We need a Cartesian gantry palletizer for cartons, complete with the short roller conveyors that bring the cartons in and carry the pallet. Our buyers are integrators. Each one fits a machine to the end of a single customer's packing line, adds the fence and the control cabinet, and teaches it there. We expect about twelve a year, all to order. It's a middle-priced machine: cost matters, but a stopped line costs the customer more.

The reference carton is 430 x 325 x 248 mm, taped shut, up to 25 kg. It arrives from the right, short side leading, on a line 810 mm high. Pallets are 800 x 1200 mm to EN 13698-1. They come in and leave at the front, short side leading, on a line about 230 mm high. I want six cartons a minute, turned either way as the pattern needs, stacked to 1.6 m above the floor and landing within 10 mm of where they were taught. A power cut must not drop a carton or let anything sink. An emergency stop has to brake the axes, not let them coast.

Sites are indoors, dry and full of card dust, and the floors are often old, so don't count on a foundation. With its conveyors the machine must fit in 3.5 m across by 2.8 m deep, under a 3.2 m ceiling, and weigh less than a tonne. It goes in with a small stacker, so no single lift over 250 kg. The site gives us 400 V three-phase, 5 kW, and air at 6 bar.

---

## What the carton and the pallet ask

Five cartons make a layer 760 x 985 mm. On the pallet conveyor the deck of a 144 mm pallet is 375 mm up, so five layers reach 375 + 5 x 248 = 1615 mm. The cups must work from 623 mm, the top of the first layer, to 1615 mm, and rise past 1863 mm to carry a carton over the top layer.

Six a minute leaves 10 s per carton. I limit acceleration to 5 m/s². A 25 kg carton then pulls 25 x (9.81 + 5) = 370 N on the gripper while lifting, and 125 N sideways.

Estimated moving masses: head, gripper and carton 46 kg; lift carriage and arm 63 kg; mast 141 kg.

## Leaving the front open for the pallet

| Choice | Alternative | Why it loses |
|---|---|---|
| Two rear posts, arm reaching forward | Four posts and a moving bridge | The bridge needs a drive at both ends, kept in step, and two more posts to level |
| Two beams, rails 850 mm apart | One beam, rails 150 mm apart | The 1.5 kN m of overhang becomes a 10 kN couple instead of 1.8 kN, and any play at the blocks grows 5.7 times more at the cups |
| Arm climbing a fixed-height mast | Vertical ram | 1.28 m of stroke plus 0.4 m of guide, above a gripper raised to 1.9 m, reaches 3.58 m |
| Toothed belts | Ball screws | 1.5 m/s on a 20 mm lead needs 4500 rpm on a 2 m screw |
| Vacuum from above | Side clamps | Cartons stand 5 mm apart, with no room for jaws |

The overhang is 46 kg x 1.79 m + 63 x 0.9 + 141 x 0.13 = 157 kg m, or 1.5 kN m. Outriggers carry it to front feet 2.02 m ahead of the posts, so the machine stands without a foundation. Floor anchors only hold its place. The carton conveyor crosses over the right outrigger.

## Strokes that reach every carton

| Axis | Buffer to buffer | Limit switch before buffer | Speed |
|---|---|---|---|
| Travel | 1930 mm | 155 mm | 1.5 m/s |
| Lift | 1771 mm | 100 mm | 1.2 m/s |
| Reach | 1145 mm | 90 mm | 1.2 m/s |
| Turn | ±180° | – | 350°/s |

Between the switches, the cups work from 490 to 2061 mm high. The pick point is 773 mm right of centre, inside the switch at 810 mm. About 400 mm of travel on the left is spare for this pattern, so an integrator can shift the pallet.

## One channel for nearly everything long

Beams, mast, arm, conveyor sides and legs all use one aluminium channel, 170 x 60 mm with a 7 mm web and 15 mm flanges. It faces its twin in the robot and stands singly in the conveyors. One machine takes 25 m, so twelve take 300 m a year, which one extrusion die can serve. Screw ports in the flanges take the end plates, so no aluminium is welded.

Size 20 rails lie in seats milled 1.5 mm deep. One rail of each pair bears on its seat's shoulder and the other follows it. The lift blocks stand 300 mm apart. While lifting at full reach they see about 1.7 kN m, or 2.8 kN each, against a 17.8 kN rating.

The outriggers are the soft link. A 25 kg carton at full reach, with the mast near one post, adds about 190 N at that front foot and bends the outrigger 2.1 mm. The cups sink about 2 mm.

## Drives against their loads

| Axis | Needed | Rated / peak | Drive |
|---|---|---|---|
| Travel | 250 kg x 5 = 1250 N | 890 / 2600 N | 1.5 kW, 10:1 planetary, 32 teeth |
| Lift | 109 kg x 9.81 = 1070 N held, 1610 N lifting | 1570 / 3500 N | 2 kW, 20:1 bevel, 48 teeth |
| Reach | 46 kg x 5 = 230 N | 510 / 1400 N | 0.75 kW, 10:1 worm, 25 teeth |
| Turn | about 7 N m | 25 / 50 N m | 0.2 kW, 50:1 planetary |

Travel and lift pass their rated force only while accelerating or braking. The lift brake holds 13 x 20 = 260 N m at the pulley, against 109 x 9.81 x 0.076 = 81 N m of load. There is no counterweight. At peak force, travel stops from full speed in 1.5² / (2 x 10.4) = 0.108 m. The other 47 mm of its 155 mm must cover the rotor's inertia and the delay of switch and drive, which is to be tested.

The travel belt is fixed at both ends and loops round a pulley on the carriage, so the belt stays half as long as a closed loop. It bends backwards over two 80 mm idlers.

## Holding and turning the carton

Six 100 mm cups give 6 x 265 = 1590 N at 0.6 bar, 4.3 times the lifting load. The air valve is normally open, so the ejector keeps pulling when power fails. The cup plate slides 20 mm in bushes. It rests on the carton by its own weight, and this takes up the machine's sag and uneven cartons. A switch sees it lift.

A crossed roller bearing, 35 x 95 x 15 mm, takes the tilting load. The gearbox shaft fills the hub, which leaves no way through for a rotary union. Hose and switch cable therefore hang in a free loop from a clip on the head to one on the turn axis, and wind half a turn either way.

Three cable chains serve travel, lift and reach. The harness climbs the left post to a plug on the lower beam, and each conveyor has its own plug.

## Pieces at twelve machines a year

Nothing here pays for casting or press tools.

| Pieces | Material | Process and what it asks |
|---|---|---|
| Posts, outriggers, feet | S235 | Sawn stock, welded, then painted; posts drilled after welding |
| Post gussets and caps | S235 | Laser-cut, welded into the stands |
| Stand tie | S235 | Sawn flat bar, drilled, then painted |
| Beams, mast, arm, conveyor sides, legs | 6063-T6 | Extruded, sawn, drilled; rail seats milled |
| Carriage, drive and end plates, manifold | 6061-T6 | Milled from stock plate thicknesses |
| Lift shaft | 42CrMo4 | Turned, keyways milled, ground |
| Idlers, plain posts | 6061-T6 | Turned |
| Hub, axles, standoff, end disc | C45 | Turned |
| Sliding gripper posts | Stainless 303 | Turned |
| Brackets, guards | Steel sheet | Laser-cut, bent where needed |
| Manifold gasket | Foam | Laser-cut |

Rails, gearmotors, belts, pulleys, bearings, rollers, chains, cups and sensors are bought.

## Building it on site, and keeping it running

1. Set the first welded stand on its floor plate, and keep it in the stacker's sling until the tie, an 80 x 10 mm flat bar, is screwed to its rear foot. Do the same with the second stand and the tie's other end. Loose, a stand has feet only 210 mm wide, and about 65 N at its top tips it. With the tie's 18 kg on its inner side, the first stand takes about 185 N outward. Once both are tied, 300 N at a top puts 300 x 2.1 = 630 N m on the bar, or 59 MPa.
2. Ease the tie's screws by a turn, which lets a post's top lean 13 mm and no more. Lower the bridge between the posts, screw it in and tighten the tie.
3. Fit the travel carriage, then the mast, built on a bench round its shaft.
4. Fit the travel drive, the lift's cable chain, the lift carriage and the arm, threading each belt in turn.
5. Add the reach's cable chain, gripper, hoses and cables, then both conveyors.

Dowel holes between mast and carriage, and between lift carriage and arm, are reamed with the pieces together. The belts are open lengths with screw tensioners, so each can be threaded and drawn tight in place. The ball bearings are sealed and the ball blocks have wipers.

## Check against the brief

| Target | Verdict |
|---|---|
| 25 kg carton | To be tested on real board, which leaks. At 0.6 bar the cups hold 4.3 times the lifting load, and 1590 / (25 x 3500 / 109) = 2.0 times the load in a stop at the lift's peak force |
| Six a minute | To be tested. Longest cycle, with the cups always raised to 1.88 m: 2 x (0.93 s up + 1.11 s across + 1.29 s down) + 1 s to grip and release = 7.7 s |
| Cartons turned either way | Met: ±180° |
| 1.6 m stack | Met: five layers, 1615 mm; the cups rise to 2061 mm, so a carton passes over them |
| Within 10 mm | To be tested: 2 mm from the outriggers, plus the joints |
| Carton and pallet lines | Met: rollers at 810 and 231 mm, on levelling feet |
| Full pallet | Met: 645 kg x 9.81 x 0.05 rolling friction = 316 N, and the drive gives 19 / 0.03 = 630 N |
| Old floors | Partly met: screws level the front feet, but the rear feet need jack screws or shims |
| Power cut | Partly met: brakes hold travel, lift and reach, and the valve stays open, but a carton is held only while the site's air lasts |
| Emergency stop | To be tested: the drives brake first, then the brakes close |
| Card dust | To be tested. The cups draw it into the ejector, so a vacuum filter must be added |
| 3.5 x 2.8 x 3.2 m | Met: 3.10 x 2.49 x 2.87 m |
| Under a tonne | Not shown: about 915 kg summed by piece, before stored air and shock absorbers; to be weighed. If it's over, the posts need thinner walls |
| 250 kg lifts | Met on estimate: a stand about 155 kg, the pallet conveyor about 140 kg, the rest less |
| 400 V, 5 kW | To be tested: the motors' shaft ratings total 4.8 kW, and losses come on top, which would pass 5 kW. The controller therefore never runs lift and travel together; travel, reach and conveyors then peak at 1.9 + 0.3 + 0.4 = 2.6 kW before losses |
| 6 bar air | Not shown: the ejector is rated at 6 bar, so the loss in valve and hose must be worked out |
| Middle price | Not costed; to be priced before release |

Trade-offs. The first two must change; the others say what they leave open:

- Losing air, unlike losing power, releases the carton. One leaking cup also weakens all six. When the power fails, or air pressure or vacuum falls, an air receiver with a non-return valve and pressure switch must keep the ejector pulling while the drives set the carton down, in a power cut on a backup supply in the cabinet. Both have to be sized for one full move, and the supply makes the cabinet dearer. After an emergency stop the drives are off and can't do this, so the fence's door stays locked until the vacuum switch shows the cups empty. We ask the integrator for a lock that a spring shuts and only power opens from outside. A handle on the inside must always open it and keep the drives off, so that nobody is shut in. After a reset from outside the fence the drives set the carton down or, if one has failed, the air valve lets it drop. The controller checks the vacuum switch at every carton, as one stuck at empty would open the door under a load.
- The buffers suit a 0.2 m/s creep, not a full-speed runaway. Shock absorbers must replace them, on travel for 250 x 1.6² / 2 = 320 J, as the motor's 3000 rpm gives 1.6 m/s, plus its rotor's energy and the work of a motor still driving. Those for lift and reach, and the mountings, have to be worked out and may cost stroke.
- A carton laid with its long side flush with the pallet's front edge lies past the reach switch and can only be placed at a creep, which adds about 0.5 s.
- The reach chain swings about 220 mm past the arm's end, which the fence must allow for.
- The hose loop rubs on the gripper near the ends of its turn, and spiral wrap is to take the wear. A worn-through hose drops the carton, so the loop must prove its life before release.
- The 80 mm idlers bend the travel belt tightly. It has high-flex cords, but if they fail a life test the idlers must grow.
- Stacking stops while pallets change over. The buyer has yet to say whether the line can hold its cartons meanwhile.

Open points, none of them in the model yet:

- Holding up release: the stored air with its backup supply, the shock absorbers, the vacuum filter, and a lock for the lift, which one brake and one belt hold above anyone who goes in.

design.py (build123d, millimetres) builds the pieces and their assembly, and ends with product, the parts list, where each made piece names the folder of its shop programs. Its other words: bodies: what moves as one, the first standing still; joins: how the copies of a body hold; joints: a tree, each at 0 in the pose drawn; holds_by: the pair that keeps a setting, or hand, or load; loose: taken away before the rest moves; stops: copies that meet at the end of a range; couples: gears, screws, belts and cables; cables: drawn only; order: each copy with the way it comes from, and how far; show: about six seconds of the product at work; yearly: how many are made in a year; spec: the ratings, loads, sizes and flows of such a product; turn: leaves its place by turning; drives: what moves each axis; tools: tool points with their payload; tolerances: datums, sizes and fits that matter, by piece. Part 1 of 5:

FILE: design.py
"""Four-axis cantilever Cartesian case palletizer with its carton and pallet conveyors."""

import math
from collections import defaultdict
from functools import cache
from itertools import product as pairs
from typing import NamedTuple

from build123d import *


# ---------------------------------------------------------------- stock and standards
T5, T6, T10, T13, T16, T19 = 4.76, 6.35, 9.53, 12.7, 15.88, 19.05  # plate as stocked
SHEET, COVER_T = 1.52, 1.9
G14, G18 = 13.16, 9.73  # ISO 228 pipe threads G1/4 and G1/8
PITCH = {4: 0.7, 5: 0.8, 6: 1, 8: 1.25, 10: 1.5, 12: 1.75, 16: 2, G14: 1.337, G18: 0.907}
CORE = {4: 3.3, 5: 4.2, 6: 5, 8: 6.8, 10: 8.5, 12: 10.2, 16: 14, G14: 11.8, G18: 8.8}
CLEAR = {4: 4.8, 5: 5.5, 6: 6.6, 8: 9, 10: 11, 12: 13.5}
COUNTERBORE = {4: 8, 5: 10, 6: 11, 8: 14.5, 10: 17.5}
CAP_HEAD = {4: 7, 5: 8.5, 6: 10, 8: 13, 10: 16}  # ISO 4762
BUTTON_HEAD = {5: (9.5, 2.75), 8: (14, 4.4)}  # ISO 7380
SOCKET = {4: 3, 5: 4, 6: 5, 8: 6, 10: 8, 16: 8}
HEXAGON = {5: (8, 3.5, 4.7), 6: (10, 4, 5.2), 8: (13, 5.3, 6.8), 10: (16, 6.4, 8.4), 12: (18, 7.5, 10.8), 16: (24, 10, 14.8)}  # across flats, ISO 4017 head, ISO 4032 nut
KEYS = {38: (10, 8, 5, 3.3), 25: (8, 7, 4, 3.3), 20: (6, 6, 3.5, 2.8), 14: (5, 5, 3, 2.3)}  # DIN 6885 by shaft: width, height, depth in shaft, depth in hub
KEY_L, LIFT_KEY_L = {38: 50, 25: 32, 20: 32, 14: 40}, 80
DOWEL_D, DOWEL_L, DOWEL_FIT = 8, 24, 0.03
WASHER_T, BONDED_SEAL = 1.6, (11, 6.7, 1)  # ISO 7089; bonded seal for M6
LARGE_WASHER = (24, 8.4, 2)  # ISO 7093 M8
TOOTHED_WASHER, WASHER_TEETH = (11, 6.4, 0.7), 12  # DIN 6798 A
RING_TERMINAL_HOLE = 6.4  # hole in the ring
RING_TERMINAL_B = 12  # ring's outer diameter
RING_TERMINAL_T = 1  # ring thickness
RING_TERMINAL_F = 13  # from the stud's axis to the sleeve
RING_TERMINAL_H = 13.5  # sleeve length
RING_TERMINAL_BARREL = 5.6  # barrel's outer diameter; its bore is BARREL - 2 T
RING_TERMINAL_BARRELL = 6.2  # barrel length
RING_TERMINAL_SLEEVE = 6.7  # sleeve diameter before crimping
P_CLIP_D = 15  # diameter of the cable, pipe or hose that it holds
P_CLIP_W = 12  # width of the steel band
P_CLIP_T = 0.8  # thickness of the band
P_CLIP_LINER = 1.5  # thickness of the rubber under the band
P_CLIP_BEND = 1.5  # inner radius of the upper leg's bend
P_CLIP_HOLE = 5.3  # screw hole
P_CLIP_HX = 14.5  # from the bundle's axis to the screw
P_CLIP_END = 20.5  # from the bundle's axis to the legs' end
P_CLIP_RUN = 6.74  # straight rubber on the lower leg
P_CLIP_ARC = 293  # how far the rubber goes round the loop
P_CLIP_WIDE = 14.4  # width over the rubber
P_CLIP_LEGS, P_CLIP_Z = 2 * P_CLIP_T + 0.2, P_CLIP_D / 2 + P_CLIP_LINER + P_CLIP_T
POINT = 0.3  # a drill's point, in diameters

# ---------------------------------------------------------------- the channel section, used throughout
SECTION_W, SECTION_H, WEB, FLANGE = 170, 60, 7, 15
PORTS, PORT_V = (19, 45), (SECTION_W - FLANGE) / 2  # M8 screw ports along each flange
SCREW_LINE = 32  # from the web, between the ports
SIGHT_LINE, SIGHT_W, SIGHT_DEPTH = 70, 2, 1  # the fine groove near each edge of the web
RIB_GROOVES, RIB_GROOVE_W, RIB_GROOVE_DEPTH = (12, 32), 4, 1.5
COVER_SLOT, COVER_SLOT_W, COVER_SLOT_DEPTH = 55, 2.5, 3
SPACER_W, SPACER_T, SPACER_SCREWS = 69.85, 44.45, 22
CAP_L = SECTION_W + 4  # plates across a channel's end leave a wall round their counterbores

# ---------------------------------------------------------------- profile rails, size 20
RAIL_W, RAIL_H, RAIL_WAIST, RAIL_PITCH, RAIL_HOLE, RAIL_SINK = 20, 17.5, 14.6, 60, 6, 8.5
BLOCK_H, BLOCK_GAP, BLOCK_W, BLOCK_L, BLOCK_STEEL, BLOCK_HOLES = 30, 4.6, 44, 77.5, 50.5, (18, 16)
LONG_RAIL, ARM_RAIL = 2440, 1400
RAIL_SEAT, RAIL_SEAT_W = 1.5, 21  # milled along the channel. One rail of a pair lies against the seat's shoulder, and the other follows it
RAIL_STAND = BLOCK_H - RAIL_SEAT
BUFFER_D, BUFFER_H, BUFFER_STUD = 30, 30, 20
TRAVEL_RUN_OUT, LIFT_RUN_OUT, REACH_RUN_OUT = 155, 100, 90  # from where a limit switch trips to the buffer: more than the braking distance
SWITCH, SWITCH_SCREWS, SWITCH_GAP = (60, 14, 12), 22, 2
FLAG, FLAG_SCREWS = (35, 47, 170), (24, 60)  # foot, upright, length: it covers its switch all the way to the buffer

# ---------------------------------------------------------------- AT10 belts and pulleys
BELT_PITCH, BELT_BACK, TOOTH_H, TOOTH_TIP, TOOTH_ROOT = 10, 2, 2.5, 5, 7
TRAVEL_TEETH, LIFT_TEETH, REACH_TEETH = 32, 48, 25
TRAVEL_PULLEY, LIFT_PULLEY, REACH_PULLEY = 100, 151, 77.7  # over the teeth
TRAVEL_BELT, LIFT_BELT, REACH_BELT = 32, 50, 25
TRAVEL_RATIO, LIFT_RATIO, REACH_RATIO, TURN_RATIO, CONVEYOR_RATIO = 10, 20, 10, 50, 20
RIM_T, RIM_H = 1.5, 4
CLAMP_SIZES = {"Travel": (58, 8, 22.5, 3), "Lift": (80, 28, 33, 6), "Reach": (56, 16, 21, 4)}  # width, grooves, half the screws' spacing, pairs of screws
CLAMP_END, BELT_PLAY = 1, 0.4
CLAMP_GROOVE, CLAMP_GROOVE_R, CLAMP_GROOVE_DEPTH, CLAMP_FLANK = 7.3, 2.8, 3, 22  # the form of the belt's teeth
CLAMP_SEAT = BELT_BACK - 0.3  # the clamp squeezes the belt's back by 15%
BEARING_D, BEARING_OD, BEARING_B, BEARING_RING = 20, 42, 12, 27  # 6004
CIRCLIP_T, CIRCLIP_GROOVE, CIRCLIP_GROOVE_W = 1.2, 19, 1.3  # DIN 471 20 x 1.2
TRAVEL_IDLER, TRAVEL_IDLER_W, LIFT_IDLER_W, REACH_IDLER_W, IDLER_RIM, AXLE_COLLAR = 80, 34, 58, 30, 2, 24

# ---------------------------------------------------------------- stands
POST, POST_WALL, POST_R, POST_TOP, SPAN = 177.8, 7.938, 12.7, 2100, 2490
POST_X = (SPAN + POST) / 2
LEG_Z, LEG_H, LEG_WALL, LEG_SLOPE = 53.975, 69.85, 9.525, 40
LEG_TOP = LEG_Z + LEG_H
NOSE_Y, TAIL_Y = -2025, 275
FOOT_W, FOOT_D, FOOT_T, FOOT_Y = 210, 146.05, 22.225, -2021
REAR_FOOT_D, REAR_FOOT_Y = 139.7, 243
JACK_X, JACK_L, DIMPLE_D, DIMPLE, ANCHOR_D, ANCHOR_Y = 46, 70, 17, 4, 18, 50
GUSSET_H, GUSSET_D, GUSSET_CUT = 400, 100, 130
TIE, TIE_Z, TIE_SCREW_X, TIE_SCREW_Z = (2870, 80, 10), 45, 80, 27  # just clear of the floor, so that the feet bear
CABLE_HOLE, CABLE_HOLE_Z, INLET_X, INLET_Z = 45, 1400, 50, 175
PAD_W, PAD_H, PAD_X, PAD_Z = 38.1, 45, 1362, 2055
POST_EARTH_X, EARTH_Z = 1320, 1385

# ---------------------------------------------------------------- beams
END_X, END_D, END_Z = SPAN / 2 - T19, 200, (1150, 2100)
BEAM_L, BEAM_FRONT, BEAM_D = 2 * END_X, 10, 180
BEAM_Y = BEAM_FRONT + BEAM_D / 2
LOWER_Z, UPPER_Z, BEAM_SPACER_X = 1275, 1975, 735
BEAM_TOP, TRAY_Z = UPPER_Z + SECTION_W / 2, LOWER_Z + SECTION_W / 2
RAIL_Z = (LOWER_Z - (SECTION_W - RAIL_W) / 2, UPPER_Z + (SECTION_W - RAIL_W) / 2)
BEAM_LINE = BEAM_D / 2 - SCREW_LINE
POST_SCREW_Y, POST_SCREW_Z = 45, (1170, 1500, 1830, 2080)
TRAY_L, TRAY_W, TRAY_H, TRAY_R, TRAY_SCREW_X = 1220, 176, 78, 1.6, (-400, 400, 1030)
CONNECTOR_X, CONNECTOR, ENTRY_FRAME = -TRAY_SCREW_X[-1], (140, 96, 62), (17, 88, 32)  # leaves the harness room to bend up from the post to its plug
EARTH_AT = Vector(-END_X, 172, EARTH_Z)
STOP_X, STOP_Z, STOP_BAR, STOP_SCREWS, STOP_Y = 1170, 1913, 50.8, (12, 15), -25
STOP_BLOCK = (END_X - STOP_X, STOP_BAR, STOP_BAR)  # it bears on the end plate
ANCHOR_X, ANCHOR_L, ANCHOR_FOOT, ANCHOR_H, ANGLE_T = 1180, 82, 69.85, 101.6, 15.875
ANCHOR_SLOT_X, ANCHOR_SLOT, ANCHOR_SCREW_Z = 14, 17, 12

# ---------------------------------------------------------------- mast
MAST_X, MAST_W, MAST_Z = 200, 240, (395, 2850)
MAST_L, MAST_LINE = MAST_Z[1] - MAST_Z[0], MAST_W / 2 - SCREW_LINE
CARRIAGE_W, CARRIAGE_Z, CARRIAGE_BLOCK_X = 350, (1150, 2095), 125
CARRIAGE_BACK = BEAM_FRONT - RAIL_STAND
MAST_BACK = CARRIAGE_BACK - T19
MAST_FRONT, MAST_Y = MAST_BACK - SECTION_W, MAST_BACK - SECTION_W / 2
MAST_SCREW_Z, MAST_DOWEL_Z, MAST_SPACER_Z = (1164, 1500, 1820, 2083), 1660, (1125, 2122)
LIFT_BACK = MAST_FRONT - RAIL_STAND
SHAFT_D, SHAFT_X, SHAFT_Z = 25, (-96, 354), 2762
JOURNAL_D, SHAFT_MIDDLE = 30, 38  # the lift shaft steps up from its gearbox to its bearings and its pulley
SHAFT_Y = LIFT_BACK + T16 + BELT_BACK + LIFT_PULLEY / 2
UNIT_D, UNIT_T, UNIT_BOLTS, UNIT_SPIGOT, UNIT_BOSS, UNIT_RING = 125, 14, 35.35, (80, 8), (72, 23), (40, -6, 32)  # piloted flange unit UCFC 206, bolts on a 100 circle
CHEEK, CHEEK_AT = (135, 260), (20, -55)
BEVEL_BOX, BEVEL_AXIS, BEVEL_BOLTS, BEVEL_FLANGE, BEVEL_GAP, BEVEL_COVER = (104, 140, 115), 65, (36, 61), 15, 60, 3
GEAR_X = MAST_X - MAST_W / 2 - BEVEL_GAP
GEARBOX_KEY_X = (GEAR_X + SHAFT_X[0]) / 2 + 10
TORQUE_ARM, TORQUE_EYE, TORQUE_EYE_R, TORQUE_HOLE = (96, 146), (62, -155), 24, 44  # the gearbox rides on the shaft, and this arm alone keeps it from turning
TORQUE_BUSH, TORQUE_BUSH_L, TORQUE_SLEEVE_L = (12.1, 16, 22, 25), 18, 24  # rubber between two steel sleeves
STANDOFF_D, STANDOFF_L, STANDOFF_SPIGOT = 38.1, BEVEL_GAP - (T19 + TORQUE_SLEEVE_L) / 2, (20, 6)
END_DISC_D, END_DISC_T = 38.1, 10  # clamps the gearbox against the shaft's shoulder
BEVEL_NECK, BELL_H, BELL_D = 177, 73, 160
LIFT_MOTOR, TRAVEL_MOTOR, REACH_MOTOR, TURN_MOTOR = (110, 304, 19), (110, 290, 19), (80, 180, 16), (60, 100, 11)  # flange, length, shaft
LIFT_IDLER_Z, LIFT_AXLE_L, LIFT_AXLE_SCREWS = 485, 116, 45
MAST_END_W, TONGUE_W, TONGUE_Y, STEM_Y, STEM_D, STEM_L = 176, 110, -268, -246, 31.75, 112
MAST_CABLE_HOLE, MAST_CABLE_D = (-70, 1900), 12
GROMMET_WALL, GROMMET_GRIP = 2, 0.4
DRIVE_W, DRIVE_Y, DRIVE_SCREW_X = 300, (-5, 170), (-CARRIAGE_BLOCK_X, -50, 50, CARRIAGE_BLOCK_X)  # the outer screws go down between those of the ball blocks
DRIVE_POST_D, DRIVE_POST_L, DRIVE_POST_X, DRIVE_POST_Y = 25.4, 44.45, 132, (13, 152)
POST_SEAT, DRIVE_POST_SEAT, FLANGE_POST_SEAT = 2, 25.5, 16  # recesses that locate both ends of each post
DRIVE_Z = CARRIAGE_Z[1] + T13
DRIVE_TOP, BELT_Z = DRIVE_Z + DRIVE_POST_L + T13, DRIVE_Z + DRIVE_POST_L / 2
BELT_Y, IDLER_X = 130, 98
ANCHOR_SLOT_Y = BEAM_Y + BEAM_LINE - BELT_Y + ANGLE_T
BELT_PRESS = 0.3  # the taut belt bears on its wheels
PULLEY_Y, IDLER_Y = (BELT_Y + BELT_PRESS - d / 2 for d in (TRAVEL_PULLEY, TRAVEL_IDLER))
PLANETARY_W, PLANETARY_H, PLANETARY_NECK, PLANETARY_PILOT, PLANETARY_BOLTS = 110, 157, 189, 60, 30

# ---------------------------------------------------------------- lift carriage and arm
ARM_Z, ARM_W, ARM_L = 1555, 280, 1425
ARM_LINE, ARM_LEFT = ARM_W / 2 - SCREW_LINE, MAST_X - ARM_W / 2
LIFT_H, LIFT_BLOCK_Z, CHEEK_D, ROOT_H = 400, 150, 202, 210
LIFT_FRONT = LIFT_BACK - T19
CHEEK_FRONT = LIFT_FRONT - CHEEK_D
ROOT_BACK = CHEEK_FRONT - T16
ARM_ROOT = ROOT_BACK - T19
ARM_TIP, ARM_Y = ARM_ROOT - ARM_L, ARM_ROOT - ARM_L / 2
GUSSET_SCREW_Z, FRONT_SCREW_Z, ROOT_SCREWS, ROOT_DOWEL_X = (-184, -92, 0, 92, 184), (-90, 90), ((50, -94), (64, 94)), (-40, 100)  # the upper front and root screws stand as near the arm's top flanges as a driver allows
TIP_H, TAB_ROOT, TAB_TIP, TAB_Z, INSIDE_R = 180, 130, 60, 150, 8
HEAD_Y, HEAD_TOP = -835, ARM_Z - SECTION_W / 2 - RAIL_STAND
HEAD_UNDER = HEAD_TOP - T19
DRIVER, DRIVER_L, DRIVER_X, DRIVER_Y, DRIVER_SCREWS, KEY_HOLE = 76.2, 162, 150, 45, (0, 50), 8
REACH_X, REACH_Y, REACH_IDLER_Y = 103, -387, -1861
REACH_Z = HEAD_TOP + DRIVER + BELT_BACK + REACH_PULLEY / 2
WINDOW, REACH_AXLE_L, REACH_AXLE_SCREWS = (36, 100), 64, 23.5
WORM_OFFSET, WORM_AXIS, WORM_TOP, WORM_PILOT, WORM_BOLTS, WORM_SHAFT, WORM_SHAFT_L, WORM_KEY = 40, 70, 145, 60, 26.5, 20, 58, 40  # size 40: M6 on a 75 circle, spigot 60
BOX, BOX_WALL, BOX_LID, BOX_Y, BOX_SCREWS, BOX_GLANDS, GLAND_CABLES = (230, 100, 68), 3, 12, -470, 90, (10, 45, 80), (5, 7, 4)
BOX_INLET, MODULE_Y, MODULE_BOSS = (126, -510), 15, 14
BOX_Z, MODULE, VALVE, VALVE_Z = ARM_Z + ROOT_H / 2, (120, 50, 30), (80, 36, 26), 1612

# ---------------------------------------------------------------- head and gripper
HEAD_W, HEAD_L, HEAD_BLOCK_Y, WING_X, WING_Y, HEAD_HOLE, HEAD_HOLE_Y = 276, 220, 68, -40, 15, 30, (-15, 72)
RING_D, RING_OD, RING_B, RING_SPLIT, RING_INNER_PCD, RING_OUTER_PCD, RING_SEAT = 35, 95, 15, 66, 45, 83, 2  # crossed roller bearing
RING_Z = HEAD_UNDER + RING_SEAT - RING_B
TURN_SHAFT_L, TURN_KEY_Z, TURN_SCREW_Z = 50, HEAD_TOP - 27, HEAD_TOP - 42
TURN_FLANGE, TURN_FLANGE_T, TURN_BOLTS, TURN_PILOT, TURN_H, TURN_SHAFT = 80, 8, 33, 40, 85, 14
HUB_D, HUB_H, HUB_FLANGE, HUB_FLANGE_T, HUB_SPIGOT, HUB_BORE_L, HUB_RELIEF = 58, 52, 130, 12, 24, 44, 20
HUB_Z = RING_Z - HUB_H
FLANGE_POST_D, FLANGE_POST_L, FLANGE_POST_XY = 15.875, 44, 35
BRIDGE, BRIDGE_POSTS, BRIDGE_POST_D, BRIDGE_POST_L = (170, 130), (70, 50), 19.05, 59
FLOAT, BRIDGE_SPIGOT = 20, (14, 6)  # the cup plate rests on a carton by its own weight, and its posts rise this far through the bridge
BUSH_D, BUSH_OD, BUSH_L, BUSH_FLANGE, BUSH_FLANGE_T, BUSH_PLAY, BUSH_FIT = 16, 22, 16, 28, 3, 0.08, 0.03
LIFT_OFF, LIFT_OFF_AT, LIFT_OFF_GAP, LIFT_OFF_NUT = (12, 55), (70, 0), FLOAT + 1, (17, 4)  # an M12 x 1 switch that sees the lid come up
BRIDGE_Z = HUB_Z - FLANGE_POST_L - T10
GRIPPER, GRIPPER_SCREWS = (380, 290), (175, 70, 130)
GASKET_T, GASKET_SEAT, GASKET_W, GASKET_PLAY = 3, 2, 32, 0.6  # closed-cell foam, squeezed by a third
O_RING, O_RING_GROOVE = (12, 2), (2.6, 1.5)  # squeezed by a quarter
LID_TOP = BRIDGE_Z - BRIDGE_POST_L
MANIFOLD_Z = LID_TOP - T6 - T16
CUP_D, CUP_H, CUP_HEX, CUP_X, CUP_Y, GALLERY_W, GALLERY_DEPTH = 100, 15, 5, 135, 85, 16, 6
EJECTOR, EJECTOR_AT, EJECTOR_SCREWS, EJECTOR_PORT = (60, 200, 90), (155, -45), (12, 90), 10
GAUGE_D, GAUGE_Y, GAUGE_Z, ELBOW_Z, VACUUM_SWITCH, FITTING_THREAD = 38, -50, (21, 68), 70, (30, 30, 30), 7
VACUUM_SWITCH_Y = 45  # over the gallery's middle branch, clear of the clip on the turn axis
WING_CLIP_X, CLIP_BEND = -10, 32  # the clip on the wing's rear edge, and the hose's fixed bend beside each clip
LOOP_DROP, LOOP_R = 37, 65  # their free loop: from that clip to its first corner, and its bends
LOOP_BELLY = ((-295, 65, 80), (-285, 130, 26), (-225, 130, 26))  # its further corners at rest, from the middle of the lid
CARTON, CARD_T = (430, 325, 248), 4


# ---------------------------------------------------------------- cable chains
class Chain(NamedTuple):
    """A fixed run along x, a half turn, and a moving run back."""
    width: float
    radius: float
    fixed: float
    moving: float
    floor_inside: bool = False


TRAVEL_CHAIN, LIFT_CHAIN, REACH_CHAIN = Chain(100, 165, 700, 460), Chain(100, 90, 600, 467), Chain(75, 110, 975, 660, True)
LINK_H, LINK_L, LINK_T, BAR_W, BAR_T = 45, 57, 8, 10, 4
CHAIN_FLOOR, CHAIN_SCREWS, SHOE_L, SHOE_T, SHOE_GAP = 4, 14, 55, 8, 0.5
TRAVEL_CHAIN_X, LIFT_CHAIN_X, LIFT_CHAIN_Z, REACH_CHAIN_X, REACH_CHAIN_Y = -80, 5, 1660, 7.5, -570
BRACKET_R = 5
TRAVEL_BRACKET, LIFT_BRACKET, REACH_BRACKET = (175, 60, 90), (110, 60, 60), (95, 110, 110)  # foot, upright, width
CHAIN_PLATE = (126, 90)

# ---------------------------------------------------------------- conveyors
ROLLER_CHAIN, SPROCKET_TEETH, SPROCKET_T, SPROCKET_TIP, CHAIN_ROLLER, CHAIN_PLATE_H = 9.525, 18, 5.3, 29.6, 6.35, 8.2  # ISO 606 06B
SPROCKET_R = ROLLER_CHAIN / 2 / math.sin(math.pi / SPROCKET_TEETH)
CHAIN_PLATES, CHAIN_PIN, CHAIN_PIN_L = ((5.8, 1.3), (8.7, 1)), 3.28, 13.5  # width between the inner and the outer plates, and their thickness; a connecting link needs 3.3 more on one side
CHAIN_ROWS, AXLE_D = (9.5, 27.5, 45.5), 15
TAKE_UP, TAKE_UP_AT = 8, 3  # the slots in which a motor plate draws its chain tight
PALLET_X, PALLET_W, PALLET_Y, PALLET_Z = -202, 998, (-2149, -536), 201
PALLET_ROLLERS, PALLET_LINKS, PALLET_DRIVE_LINKS, PALLET_ROLLER_D, PALLET_ROLLER_Y = 12, 13, 17, 60, -2097
GUIDE_D, GUIDE_GAP, GUIDE_CONE, GUIDE_RIM = 105, 152, 8, 3  # coned discs lead in the 145 middle runner of an EN 13698-1 pallet
PALLET_STOP, PALLET_STOP_T, PALLET_STOP_SCREWS = 44.45, 6.35, (17, 35)
PALLET_GUARD_HOLE, PALLET_GUARD_SCREWS, GUARD_PLAY = 66, 5, 0.5
SPARE_HOLE_D, SPARE_HOLE_Y, SPARE_HOLE_Z = 5, (-2115, -1990, -1560, -1310), 241
CROSS_Y, CROSS_L, CROSS_W, CROSS_H, CROSS_T, CROSS_FOOT = (-1900, -830), 1160, 88.9, 44.45, 6.35, 540
CROSS_TOP = PALLET_Z - SECTION_W / 2
FEED_X, FEED_Y, FEED_Z = (557, 1649), (-1331, -566), 785
FEED_ROLLERS, FEED_LINKS, FEED_ROLLER_D, FEED_ROLLER_X, FEED_DRIVEN, FEED_DRIVE_LINKS = 9, 12, 50, 1600, 3, 29
FEED_UNDER, FEED_TOP = FEED_Z - SECTION_W / 2, FEED_Z + SECTION_W / 2
FEED_LEG_X, FEED_BASE_Z, LEG_CAP_SCREWS, END_STOP_H = (674, 1539), 120, 45, 188
FEED_LEG_L = FEED_UNDER - FEED_BASE_Z - 2 * T13
MOTOR_PLATE_W, MOTOR_PLATE_LAP, NAME_PLATE, NAME_PLATE_X = 104, 8, (150, 105), 670
CHAIN_HOLE, CHAIN_HOLE_U = 24, 19.5
GUARD_H, GUARD_HOLE, GUARD_POST, GUARD_POST_GAPS, GUARD_POST_Z = 139, 56, (12.7, 57), (0, 4, 7), (0, -52)  # the posts stand between the rollers
GUARD_FACE = FEED_Y[1] - WEB - GUARD_POST[1] - COVER_T
GUIDE_BAR, GUIDE_X, GUIDE_Z, GUIDE_ROD_X, ROD_D, ROD_L, ROD_STUD = (12.7, 25.4), (593, 1465), 883, (777, 1443), 12.7, 380, 25
LANE, FLARE, FLARE_R, FLARE_L = CARTON[1] + 3, 18, 100, 140  # the guide is set to the carton, and its flared end leads the carton in
GUIDE_Y = GUARD_FACE - LANE - GUIDE_BAR[0] / 2
SPARE_SCREW_X = (1235, 1365, 1595)
ROD_CLAMP, EYE, EYE_X, REFLECTOR, REFLECTOR_X = (50, 31.75, 25.4), (40, 24, 35), (593, 1119), (70, 40, 40), 613
LENS_D, LENS_Z, PALLET_EYE_Y = 6, 31, -760  # the beams pass over the guide
HOOD_D, HOOD_PLAY, HOOD_SCREW_Z = 65.5, 0.1, (-30, 110)
PLUG, PLUG_LUG, PALLET_PLUG_Y, FEED_PLUG_X = (70, 44, 44), (98, 6, 42), -660, 850
PALLET_AXLE, FEED_AXLE = PALLET_W - SECTION_H - WEB, FEED_Y[1] - FEED_Y[0] - SECTION_H - WEB
PALLET_DRIVE_Y = PALLET_ROLLER_Y + ((PALLET_ROLLERS - 1) * PALLET_LINKS + PALLET_DRIVE_LINKS) * ROLLER_CHAIN
PALLET_GUARD_Y = (PALLET_Y[0], PALLET_DRIVE_Y - MOTOR_PLATE_W / 2 - 2)
PALLET_PLATE_SCREWS = ((-34, -PORT_V), (8, -PORT_V), (8, PORT_V))
FEED_PLATE_SCREWS = [(k * 43, FEED_DRIVE_LINKS * ROLLER_CHAIN - PORT_V) for k in (-1, 0, 1)]
STUD_TOP, SWIVEL_D, SWIVEL_H, SWIVEL_LUG = 190, 84, 36, 52
PALLET, PALLET_FRONT, BOARD, RUNNERS = (800, 1200, 144), -1900, 22, (100, 145)
STACK_X, STACK_Y, STACK_GAP = 194, -1799, 5

# ---------------------------------------------------------------- ranges, from buffer to buffer
TRAVEL_STROKE = STOP_X - BUFFER_H - CARRIAGE_W / 2
TRAVEL = (-TRAVEL_STROKE - MAST_X, TRAVEL_STROKE - MAST_X)
LIFT_STOP = STEM_L + BUFFER_H + LIFT_H / 2
LIFT = (MAST_Z[0] + LIFT_STOP - ARM_Z, MAST_Z[1] - LIFT_STOP - ARM_Z)
REACH_STOP = BUFFER_H + HEAD_L / 2
REACH = (ARM_TIP + REACH_STOP - HEAD_Y, ARM_ROOT - REACH_STOP - HEAD_Y)
TRAVEL_SWITCH_X = TRAVEL_STROKE - TRAVEL_RUN_OUT + FLAG[2] / 2
LIFT_SWITCH_Z = [ARM_Z + end - s * (LIFT_RUN_OUT - FLAG[2] / 2) for s, end in zip((-1, 1), LIFT)]
REACH_SWITCH_Y = [HEAD_Y + DRIVER_Y + end - s * (REACH_RUN_OUT - DRIVER_L / 2) for s, end in zip((-1, 1), REACH)]

# ================================================================ places and hole series
RIGHT, LEFT, REAR, FRONT, UP, DOWN = Vector(1, 0, 0), Vector(-1, 0, 0), Vector(0, 1, 0), Vector(0, -1, 0), Vector(0, 0, 1), Vector(0, 0, -1)
BOTH = (-1, 1)
ON_FLOOR = (Align.CENTER, Align.CENTER, Align.MIN)
HANGING = (Align.CENTER, Align.CENTER, Align.MAX)


class Bore(NamedTuple):
    """A hole in a piece's own coordinates. d is the thread's size where it is tapped."""
    at: tuple
    along: tuple
    d: float
    depth: float
    thread: float = 0
    blind: bool = False
    head: float = 0
    sink: float = 0
    reamed: bool = False


PLACE, BODY, COPIES, HOLES, SEATS, FASTENERS = {}, defaultdict(list), defaultdict(list), defaultdict(list), defaultdict(list), {}
JOINS, JOINTS, COUPLES = [], [], []


def at(point, z=UP, x=None):
    """A place at the point, with its own z toward z; its y points up unless x is given."""
    x = x or (RIGHT if abs(z.Z) > 0.5 else UP.cross(z))
    return Plane(origin=tuple(Vector(point)), x_dir=x, z_dir=z).location


def piece_of(copy):
    return copy.rpartition("-")[0]


def put(piece, body, place):
    """Sets one more copy of the piece on a body, and gives its name."""
    copy = f"{piece}-{len(COPIES[piece]) + 1}"
    PLACE[copy] = place
    COPIES[piece].append(copy)
    BODY[body].append(copy)
    return copy


def spot(copy, x, y, z):
    """A point of a copy, in the product."""
    return (PLACE[copy] * Pos(x, y, z)).position


def facing(copy):
    return spot(copy, 0, 0, 1) - spot(copy, 0, 0, 0)


def hole(copy, point, along, d, depth, **kind):
    """Gives the copy's piece a hole that starts at a point of the product."""
    own = PLACE[copy].inverse()
    start, end = (own * Pos(Vector(point))).position, (own * Pos(Vector(point) + along)).position
    bore = Bore(tuple(round(v, 3) + 0 for v in start), tuple(round(v) for v in end - start), round(d, 3), round(depth, 3), **kind)
    if bore not in HOLES[piece_of(copy)]:
        HOLES[piece_of(copy)].append(bore)


def tap(copy, point, along, m, engaged, wall=0):
    """A tapped hole: through a wall, or blind with room beyond the screw."""
    if wall:
        hole(copy, point, along, m, wall, thread=wall)
    else:
        thread = math.ceil(engaged + 1.5 * PITCH[m])
        hole(copy, point, along, m, thread + math.ceil(3 * PITCH[m]), thread=thread, blind=True)


def fastener(body, kind, m, length, point, along, locked=False):
    name = f"{kind} M{m}" + (f"x{length}" if length else "") + ", thread lock" * locked
    FASTENERS[name] = (kind, m, length)
    return put(name, body, at(point, -along))


def step(copies, way=None, travel=100):
    copies = [copies] if isinstance(copies, str) else list(copies)
    return {"put": copies, **({"from": list(way), "travel": travel} if way else {})}


def from_aside(straight, way):
    """The step, for copies that first come in from the side."""
    return {"put": straight["put"], "path": [list(Vector(straight["from"]) * straight["travel"]), list(way * 100)]}


def group(name, steps, way=None, travel=100):
    return [{"group": name, "steps": steps}, step("@" + name, way, travel)]


def threaded(*copies):
    return {"put": list(copies), "in_place": "threaded"}


def bolt(body, m, length, points, along, through, into=None, wall=0, sink=0, kind="Cap screw", clear=0, dry=False):
    """A hole series with its screws. points lie on the first face; through lists (copy, thickness), with no copy
    where the way is open already; into is the copy that is tapped. Screws that turn with the gripper or a shaft, or clamp less
    than their diameter, take thread lock, unless they must stay dry."""
    screws = []
    for point in map(Vector, points):
        run = 0
        for copy, thickness in through:
            if copy:
                hole(copy, point + along * run, along, clear or CLEAR[m], thickness, **({"head": COUNTERBORE[m], "sink": sink} if sink and not run else {}))
            run += thickness
        if into:
            tap(into, point + along * run, along, m, length + sink - run, wall)
        screws.append(fastener(body, kind, m, length, point + along * sink, along, not dry and (body in ("gripper", "cup plate", "lift shaft") or run - sink < m)))
    return step(screws, -along, length + sink + 2)


def nuts(body, m, points, toward, travel=40):
    return step([fastener(body, "Nut", m, 0, p, -toward) for p in points], toward, travel)


def set_screw(body, hub, centre, way, shaft_d, outer_r, m=6, length=10):
    """A radial set screw whose tip bears on the shaft; those that turn take thread lock."""
    tap(hub, Vector(centre) + way * outer_r, -way, m, 0, wall=outer_r - shaft_d / 2 + 1)
    return step(fastener(body, "Set screw", m, length, Vector(centre) + way * (shaft_d / 2 + length), -way, body != "frame"), way, outer_r)


def key(body, place, shaft_d, kind="Key"):
    """A parallel key on the +x side of a shaft that runs along the place's z."""
    copy = put(f"{kind} for {shaft_d} shaft", body, place * Pos(shaft_d / 2 - KEYS[shaft_d][2], 0, 0) * Rot(0, 90, 0))
    return step(copy, facing(copy), 12)


def dowels(body, points, along, tight, loose, wall=0):
    """Dowels pressed into one plate, half of their length standing out into the next piece."""
    pins = []
    for point in map(Vector, points):
        hole(tight[0], point - along * tight[1], along, DOWEL_D - DOWEL_FIT, tight[1], reamed=True)
        hole(loose, point, along, DOWEL_D + DOWEL_FIT, wall or DOWEL_L / 2 + 3, blind=not wall, reamed=True)
        pins.append(put("Dowel", body, at(point - along * (DOWEL_L / 2), along)))
        JOINS.append([pins[-1], tight[0], "press"])
    return step(pins, along, DOWEL_L)


def grommet(piece, body, plate, point, along, d, wall):
    """A cable way, lined with a rubber sleeve that is pushed in."""
    hole(plate, point, along, d, wall)
    sleeve = put(piece, body, at(point, along))
    JOINS.append([sleeve, plate, "press"])
    return step(sleeve, -along, wall + 5)


def ports(channel, length, end):
    """The mouths of a channel's four screw ports at one end."""
    return [spot(channel, end * length / 2, s * PORT_V, u) for s, u in pairs(BOTH, PORTS)]


def hinge(name, on, point, axis, **more):
    JOINTS.append({"name": name, "type": "hinge", "on": on, "moves": name, "at": list(Vector(point)), "axis": list(axis), **more})


def rail_holes(length):
    count = (length - RAIL_W) // RAIL_PITCH + 1
    return [(k - (count - 1) / 2) * RAIL_PITCH for k in range(count)]


def guide(piece, length, body, carried, place, seat, wall, block_places, shoulder=None):
    """A profile rail in its milled seat with a screw in every hole, and two blocks slid on from its end. shoulder is the side on which the seat locates it."""
    place *= Pos(0, 0, -RAIL_SEAT)
    rail = put(piece, body, place)
    SEATS[piece_of(seat)].append(PLACE[seat].inverse() * Pos((shoulder or Vector()) * (RAIL_W - RAIL_SEAT_W) / 2) * place)
    screws = bolt(body, 5, 16, [spot(rail, x, 0, RAIL_H) for x in rail_holes(length)], -facing(rail), [(rail, RAIL_H)], seat, wall and wall - RAIL_SEAT, RAIL_SINK, clear=RAIL_HOLE)
    blocks = [put("Ball block", carried, place * Pos(x, 0, 0)) for x in block_places]
    way = spot(rail, 1, 0, 0) - spot(rail, 0, 0, 0)
    return blocks, [step(rail, facing(rail), 40), screws, *(step(b, way, length / 2 - x + BLOCK_L) for b, x in zip(blocks, block_places))]


def onto_blocks(body, plate, blocks):
    points = [spot(b, i * BLOCK_HOLES[0], j * BLOCK_HOLES[1], BLOCK_H + T19) for b in blocks for i, j in pairs(BOTH, BOTH)]
    for point in points[:4]:
        tap(blocks[0], point - facing(blocks[0]) * T19, -facing(blocks[0]), 5, 0, wall=6)
    return bolt(body, 5, 16, points, -facing(blocks[0]), [(plate, T19)], sink=8)


def buffer(body, into, point, way, wall=0):
    tap(into, point, -way, 8, BUFFER_STUD, wall)
    parts = [put(piece, body, at(point, way)) for piece in ("Buffer", "Buffer stud")]
    return parts[0], step(parts, way, 25)


def limit_switch(body, channel, along, side):
    """An inductive switch on the tip of a channel's flange."""
    switch = put("Limit switch", body, PLACE[channel] * Pos(along, side * PORT_V, SECTION_H))
    points = [spot(switch, s * SWITCH_SCREWS, 0, SWITCH[2]) for s in BOTH]
    return [step(switch, facing(switch), 30), bolt(body, 4, 12, points, -facing(switch), [(switch, SWITCH[2])], channel, sink=5.5)]


def switch_flag(body, plate, point, way, foot, wall):
    """A steel angle whose upright passes the limit switches"""
    flag = put("Switch flag", body, at(point, way, foot))
    return [step(flag, way), bolt(body, 5, 12, [spot(flag, FLAG_SCREWS[0], s * FLAG_SCREWS[1], T5) for s in BOTH], -way, [(flag, T5)], plate, wall)]


def posts(piece, body, points, length, plates, seat_d):
    """Upright posts between two plates, with both ends in recesses."""
    for point in map(Vector, points):
        hole(plates[0], point, DOWN, seat_d, 0, head=seat_d, sink=POST_SEAT)
        hole(plates[1], point + UP * length, UP, seat_d, 0, head=seat_d, sink=POST_SEAT)
    return step([put(piece, body, at(Vector(point) + DOWN * POST_SEAT)) for point in points], UP)


def earth_point(into, point, way, toward, wall):
    """A ring terminal between toothed washers, on a spot that is left bare of paint and anodising"""
    point, t = Vector(point), TOOTHED_WASHER[2]
    washers = [step(put("Toothed washer", "frame", at(point + way * z, way)), way, 12) for z in (0, t + RING_TERMINAL_T)]
    terminal = step([put(part, "frame", at(point + way * t, way, toward)) for part in ("Earth ring terminal", "Earth terminal sleeve")], UP)
    stack = 2 * t + RING_TERMINAL_T
    return [washers[0], terminal, washers[1], from_aside(bolt("frame", 6, 16, [point + way * stack], -way, [(None, stack)], into, wall, kind="Hexagon screw", dry=True), UP)]


def hose_clip(body, into, point, way, toward, wall=0):
    """A rubber-lined clip that grips the hose and the switch cable together"""
    clip = [put(f"Hose clip {part}", body, at(point, way, toward)) for part in ("band", "liner")]
    return [step(clip, way, 30), bolt(body, 5, 10, [spot(clip[0], P_CLIP_HX, 0, P_CLIP_LEGS)], -way, [(None, P_CLIP_LEGS)], into, wall, kind="Button screw")]


def paired(body, first, second, piece, width, places):
    """Steps that fix spacers to the first channel's web, and steps that close the pair with the second."""
    way, opening, closing = facing(first), [], [step(second, facing(first), 150)]
    for place in places:
        spacer = put(piece, body, place)
        opening.append(step(spacer, way, 80))
        for steps, channel, s in ((opening, first, -1), (closing, second, 1)):
            points = [spot(spacer, s * width / 2, j * SPACER_SCREWS, 0) for j in BOTH]
            steps.append(bolt(body, 8, 25, points, way * -s, [(channel, WEB)], spacer, kind="Button screw"))
    return opening, closing


def idler(name, piece, axle_piece, on, place, width):
    """An idler on two ball bearings, between circlips on its fixed axle."""
    wheel, axle = put(piece, name, place), put(axle_piece, on, place)
    hinge(name, on, place.position, facing(wheel))
    bearings, clips = [], []
    for s in BOTH:
        seat = place * Pos(0, 0, s * (width - BEARING_B) / 2 - BEARING_B / 2)
        rings = [put("Bearing outer ring", name, seat), put("Bearing inner ring", on, seat)]
        JOINS.append([rings[0], wheel, "press"])
        bearings.append(step(rings, facing(wheel) * s, 30))
        clips.append(step(put("Circlip", on, place * Pos(0, 0, s * (width + CIRCLIP_T) / 2 - CIRCLIP_T / 2)), facing(wheel) * s, 50))
    return wheel, axle, [step(axle), bearings[0], step(wheel, facing(wheel), 130), bearings[1], *clips]


def tensioner(body, axle, plate, points, along, run, length):
    """Two screws through an end plate draw an idler's axle against the belt; nuts lock them."""
    for point in points:
        tap(axle, Vector(point) + along * (run - BEARING_D / 2), along, 8, 0, wall=BEARING_D)
    screws = bolt(body, 8, length, points, along, [(plate, T13)], kind="Hexagon screw")
    return [screws, nuts(body, 8, [Vector(p) + along * T13 for p in points], along, length)]


def gearmotor(name, on, output_body, place, motor_place, ratio, follows):
    """A bought gearmotor: gear housing, output, motor housing and rotor."""
    rotor_body = name.lower() + " rotor"
    rotor_body += "" if rotor_body not in BODY else " 2"
    motor = [put(f"{name} motor", on, place * motor_place), put(f"{name} motor rotor", rotor_body, place * motor_place)]
    parts = [put(f"{name} gearbox", on, place), put(f"{name} gearbox output", output_body, place), *motor]
    hinge(rotor_body, on, spot(parts[3], 0, 0, 0), facing(parts[3]))
    COUPLES.append({"follows": rotor_body, "drive": follows, "ratio": ratio, "between": [parts[3], parts[1]], "unit": True})
    return parts


def worm_screws(body, gearbox, plate, thickness, length, sink):
    hole(plate, spot(gearbox, 0, 0, 0), facing(gearbox), WORM_PILOT, thickness)
    points = [spot(gearbox, i * WORM_BOLTS, j * WORM_BOLTS, thickness) for i, j in pairs(BOTH, BOTH)]
    return bolt(body, 6, length, points, -facing(gearbox), [(plate, thickness)], gearbox, sink=sink)


def clamp_length(axis):
    return CLAMP_SIZES[axis][1] * BELT_PITCH + 2 * CLAMP_END


def clamp_screws(axis, clamp, z):
    _, _, across, count = CLAMP_SIZES[axis]
    return [spot(clamp, (k / (count - 1) - 0.5) * (clamp_length(axis) - 2 * BELT_PITCH), s * across, z) for k, s in pairs(range(count), BOTH)]


def belt_clamp(axis, body, place, angle):
    """A grooved clamp over a belt's end, screwed to an angle; its own z points at the belt."""
    clamp = put(f"{axis} belt clamp", body, place * Pos(0, 0, -T19))
    return clamp, [step(clamp, -facing(clamp), 25), bolt(body, 6, 25, clamp_screws(axis, clamp, 0), facing(clamp), [(clamp, T19)], angle, ANGLE_T, 6.5)]


def cable_chain(axis, chain, body, carried, place):
    """A cable chain, the shoe of its moving end, and the screw places of both ends."""
    links = [put(f"{axis} cable chain {part}", body, place) for part in ("links", "bars")]
    shoe = put(f"{axis} cable chain shoe", carried, place * at((chain.fixed - chain.moving + SHOE_L / 2, 2 * chain.radius + LINK_H / 2 + SHOE_GAP, 0), REAR, RIGHT))
    floor = (LINK_H / 2 - CHAIN_FLOOR) * (1 if chain.floor_inside else -1)
    return links, shoe, [spot(links[0], SHOE_L / 2, floor, s * CHAIN_SCREWS) for s in BOTH], lambda t: [spot(shoe, 0, s * CHAIN_SCREWS, SHOE_T + t) for s in BOTH]


WORM_MOTOR = (-WORM_OFFSET, WORM_TOP, -WORM_AXIS)
LIFT_MOTOR_PLACE = at((0, -BEVEL_NECK - BELL_H, -BEVEL_AXIS), FRONT, RIGHT)
TRAVEL_MOTOR_PLACE = at((0, 0, PLANETARY_NECK + BELL_H), UP, REAR)


# ================================================================ layout, from the floor outward
def lay_stand(side):
    """A welded post and outrigger on its levelling foot."""
    x, name = side * POST_X, "Left" if side < 0 else "Right"
    floor = put("Floor plate", "frame", at((x, FOOT_Y, 0)))
    outrigger = put("Outrigger", "frame", at((x, 0, LEG_TOP), DOWN, REAR))
    nose = put("Nose plate", "frame", at((x, FOOT_Y, LEG_Z - FOOT_T)))
    heel = put("Rear foot", "frame", at((x, REAR_FOOT_Y, 0)))
    post = put(f"{name} post", "frame", at((x, POST / 2, LEG_TOP)))
    cap = put("Post cap", "frame", at((x, POST / 2, POST_TOP - T5)))
    gusset = put("Post gusset", "frame", at((x + T13 / 2, 0, LEG_TOP), LEFT))
    JOINS.extend([a, b, "weld"] for a, b in ((nose, outrigger), (heel, outrigger), (post, outrigger), (cap, post), (gusset, post), (gusset, outrigger)))  # MIG fillets
    studs = []
    for s in BOTH:
        hole(floor, (x + s * JACK_X, FOOT_Y, FOOT_T), DOWN, DIMPLE_D, 0, head=DIMPLE_D, sink=DIMPLE)
        tap(nose, (x + s * JACK_X, FOOT_Y, LEG_Z), DOWN, 16, 0, wall=FOOT_T)
        studs.append(fastener("frame", "Set screw", 16, JACK_L, (x + s * JACK_X, FOOT_Y, FOOT_T - DIMPLE + JACK_L), DOWN))
        hole(heel, (x + s * JACK_X, REAR_FOOT_Y + ANCHOR_Y, LEG_Z), DOWN, ANCHOR_D, LEG_Z)  # for M16 floor anchors
    hole(floor, (x, FOOT_Y - ANCHOR_Y, FOOT_T), DOWN, ANCHOR_D, FOOT_T)
    hole(nose, (x, FOOT_Y - ANCHOR_Y, LEG_Z), DOWN, ANCHOR_D, FOOT_T)
    hole(post, (side * SPAN / 2, BEAM_Y, CABLE_HOLE_Z), RIGHT * side, CABLE_HOLE, POST_WALL)
    steps = [step(outrigger), step(nose, DOWN), step(heel, DOWN), step(post, UP), step(gusset, FRONT), step(cap, UP), step(studs, UP), nuts("frame", 16, [(x + s * JACK_X, FOOT_Y, LEG_Z) for s in BOTH], UP)]
    steps += earth_point(post, (side * POST_EARTH_X, POST, EARTH_Z), REAR, LEFT * side, POST_WALL)
    if side < 0:
        steps.append(grommet("Harness grommet", "frame", post, (x + INLET_X, 0, INLET_Z), REAR, CABLE_HOLE, POST_WALL))
        steps[-1]["travel"] += T19
    else:
        hole(post, (SPAN / 2 + POST, BEAM_Y, CABLE_HOLE_Z), LEFT, CABLE_HOLE, POST_WALL)
        pad = put("Guard pad", "frame", at((PAD_X, 0, PAD_Z), FRONT, UP))
        steps += [step(pad, FRONT), bolt("frame", 8, 16, [(PAD_X, -T6, PAD_Z)], REAR, [(pad, T6)], post, POST_WALL, kind="Button screw")]
    return post, [step(floor, UP if side > 0 else None), *group(f"{name.lower()} stand", steps, UP)]


def lay_stand_tie():
    """A flat bar across both rear feet, which keeps the stands from tipping until the bridge is in."""
    back = REAR_FOOT_Y + REAR_FOOT_D / 2
    tie = put("Stand tie", "frame", at((0, back, TIE_Z), REAR))
    return [step(tie, REAR), *(bolt("frame", 10, 35, [(s * POST_X + j * TIE_SCREW_X, back + TIE[2], TIE_SCREW_Z) for j in BOTH], FRONT, [(tie, TIE[2])], heel, kind="Hexagon screw")
                               for s, heel in zip(BOTH, COPIES["Rear foot"]))]

def lay_beam(name, z, rail_z):
    front = put(f"{name} front channel", "frame", at((0, BEAM_FRONT, z), REAR, RIGHT))
    rear = put(f"{name} rear channel", "frame", at((0, BEAM_FRONT + BEAM_D, z), FRONT))
    opening, closing = paired("frame", front, rear, "Beam spacer", BEAM_D, [at((s * BEAM_SPACER_X, BEAM_Y, z), UP, REAR) for s in BOTH])
    switches = [s for side in BOTH for s in limit_switch("frame", front, side * TRAVEL_SWITCH_X, -1)] if z == UPPER_Z else []
    blocks, rail = guide("Long rail", LONG_RAIL, "frame", "mast", at((0, BEAM_FRONT, rail_z), FRONT), front, 0, [MAST_X + s * CARRIAGE_BLOCK_X for s in BOTH], DOWN if z == UPPER_Z else None)
    return (front, rear), blocks, [step(front), *switches, *opening, *closing, *rail]


def lay_bridge(stands):
    """Both beams between their end plates, with the tray, the travel chain and the travel buffers."""
    lower, lower_blocks, lower_steps = lay_beam("Lower", LOWER_Z, RAIL_Z[0])
    upper, upper_blocks, upper_steps = lay_beam("Upper", UPPER_Z, RAIL_Z[1])
    tray, far_tray = (put("Chain tray", "frame", at((s * TRAY_L / 2, BEAM_Y, TRAY_Z), UP, RIGHT * s)) for s in BOTH)  # two lengths
    links, shoe, floor, shoe_screws = cable_chain("Travel", TRAVEL_CHAIN, "frame", "mast", at((TRAVEL_CHAIN_X, BEAM_Y, TRAY_Z + SHEET + LINK_H / 2), FRONT))
    connector = put("Base connector", "frame", at((CONNECTOR_X, BEAM_Y, TRAY_Z + SHEET)))
    lower_steps += [step(far_tray, UP)] + group("tray", [step(tray), step(links, UP, 120), bolt("frame", 5, 16, floor, DOWN, [(links[0], CHAIN_FLOOR), (tray, SHEET)], kind="Button screw"),
                                  nuts("frame", 5, [(p.X, p.Y, TRAY_Z) for p in floor], DOWN)], UP) + [step(connector, UP)]
    for channel, s in zip(lower, BOTH):
        y = BEAM_Y + s * BEAM_LINE
        lower_steps += [*(bolt("frame", 5, 10, [(x, y, TRAY_Z + SHEET)], DOWN, [(tray if x < 0 else far_tray, SHEET)], channel, FLANGE, kind="Button screw") for x in TRAY_SCREW_X),
                        bolt("frame", 5, 16, [(CONNECTOR_X, y, TRAY_Z + SHEET + CHAIN_FLOOR)], DOWN, [(connector, CHAIN_FLOOR), (tray, SHEET)], channel, FLANGE, kind="Button screw")]
    ends, pinned, screws, fixing, buffers = [], [], [], [], []
    for s, post in zip(BOTH, stands):
        inward = LEFT * s
        ends.append(put("Beam end plate", "frame", at((s * END_X, BEAM_Y, sum(END_Z) / 2), -inward)))
        pins = [dowels("frame", [(s * END_X, BEAM_Y + j * BEAM_LINE, z)], inward, (ends[-1], T19), c) for beam, z in ((lower, LOWER_Z - PORT_V), (upper, UPPER_Z + PORT_V)) for j, c in zip(BOTH, beam)]
        pinned.append([step(ends[-1]), *pins])
        screws.append([bolt("frame", 8, 30, [p - inward * T19 for p in ports(c, BEAM_L, s)], inward, [(ends[-1], T19)], c, sink=8.5) for c in lower + upper])
        fixing.append(bolt("frame", 8, 20, [(s * END_X, BEAM_Y + j * POST_SCREW_Y, z) for j, z in pairs(BOTH, POST_SCREW_Z)], -inward, [(ends[-1], T19)], post, POST_WALL, 8.5))
        block = put("Buffer block", "frame", at((s * (STOP_X + END_X) / 2, BEAM_FRONT, STOP_Z), FRONT, inward))
        rubber, screwed_in = buffer("frame", block, (s * STOP_X, STOP_Y, STOP_Z), inward)
        buffers.append(rubber)
        at_flange, at_web = (Vector(s * (STOP_X + STOP_SCREWS[0]), BEAM_FRONT - STOP_BAR, STOP_Z + j * STOP_SCREWS[1]) for j in BOTH)
        upper_steps[1:1] = [step(block, FRONT), bolt("frame", 8, 50, [at_flange], REAR, [(block, STOP_BAR)], upper[0], sink=9),  # while the beam is still open
                            bolt("frame", 8, 60, [at_web], REAR, [(block, STOP_BAR), (upper[0], WEB)], sink=9), nuts("frame", 8, [at_web + REAR * (STOP_BAR + WEB)], REAR)]
        fixing.append(screwed_in)
    bridge = [*pinned[0], *group("lower beam", lower_steps, RIGHT), *group("upper beam", upper_steps, RIGHT), *screws[0], *group("right end plate", pinned[1], RIGHT), *screws[1],
              *earth_point(ends[0], EARTH_AT, RIGHT, FRONT, T19)]
    fixing.append(grommet("Harness grommet", "frame", ends[0], (-END_X, BEAM_Y, CABLE_HOLE_Z), LEFT, CABLE_HOLE, T19))
    fixing[-1]["travel"] += POST_WALL

    carriage = put("Travel carriage", "mast", at((MAST_X, CARRIAGE_BACK, sum(CARRIAGE_Z) / 2), FRONT))
    bracket = put("Travel chain bracket", "mast", at((spot(shoe, 0, 0, 0).X + SHOE_L / 4, CARRIAGE_BACK, spot(shoe, 0, 0, SHOE_T).Z), UP, REAR))
    steps = [*group("bridge", bridge, UP, 1000), *fixing, step(carriage, FRONT), onto_blocks("mast", carriage, lower_blocks + upper_blocks), step(shoe, UP, 50), step(bracket, UP, 40),
             bolt("mast", 6, 16, [spot(bracket, T5, s * 30, TRAVEL_BRACKET[1] - 15) for s in BOTH], FRONT, [(bracket, T5)], carriage, T19),
             bolt("mast", 5, 12, shoe_screws(T5), DOWN, [(bracket, T5)], shoe, SHOE_T)]
    return carriage, upper[1], ends, buffers, steps


def lay_lift_drive(shaft, channel, cheek):
    """The gearmotor rides on the lift shaft, clamped against its shoulder; a torque arm in a rubber bush keeps it from turning."""
    drive = gearmotor("Lift", "mast", "lift shaft", at((GEAR_X, SHAFT_Y, SHAFT_Z), RIGHT), LIFT_MOTOR_PLACE, LIFT_RATIO, "lift shaft")
    arm = put("Torque arm", "mast", PLACE[drive[0]])
    eye, seat = spot(arm, *TORQUE_EYE, T19 / 2), spot(arm, *TORQUE_EYE, BEVEL_GAP)
    hole(arm, spot(arm, 0, 0, T19), LEFT, TORQUE_HOLE, T19)
    hole(arm, spot(arm, *TORQUE_EYE, T19), LEFT, TORQUE_BUSH[3] - BUSH_FIT, T19, reamed=True)
    hole(channel, seat, RIGHT, STANDOFF_SPIGOT[0], WEB)
    bush = [put(f"Torque bush {part}", "mast", at(eye, RIGHT)) for part in ("outer sleeve", "rubber", "inner sleeve")]
    JOINS.append([bush[0], arm, "press"])
    corners = [spot(arm, i * BEVEL_BOLTS[0], j * BEVEL_BOLTS[1], T19) for i, j in pairs(BOTH, BOTH)]
    geared = [step(arm), step(bush, RIGHT, 30), step(drive, LEFT), bolt("mast", 8, 25, corners, LEFT, [(arm, T19)], drive[0], sink=8.5)]
    end = spot(drive[0], 0, 0, -BEVEL_BOX[2] - BEVEL_COVER)
    return drive, [key("lift shaft", at((GEARBOX_KEY_X, SHAFT_Y, SHAFT_Z), RIGHT), SHAFT_D, "Long key"), step(put("Gearbox standoff", "mast", at(seat, LEFT)), LEFT), *group("lift gearmotor", geared, LEFT, 150),
                   step(put("Shaft end disc", "lift shaft", at(end, LEFT)), LEFT),
                   bolt("lift shaft", 10, 30, [end + LEFT * END_DISC_T], RIGHT, [(None, END_DISC_T + SHAFT_X[0] - end.X)], shaft, kind="Hexagon screw"),
                   bolt("mast", 12, 80, [eye + LEFT * (TORQUE_SLEEVE_L / 2)], RIGHT, [(None, TORQUE_SLEEVE_L + STANDOFF_L + WEB)], cheek, T13, kind="Hexagon screw")]
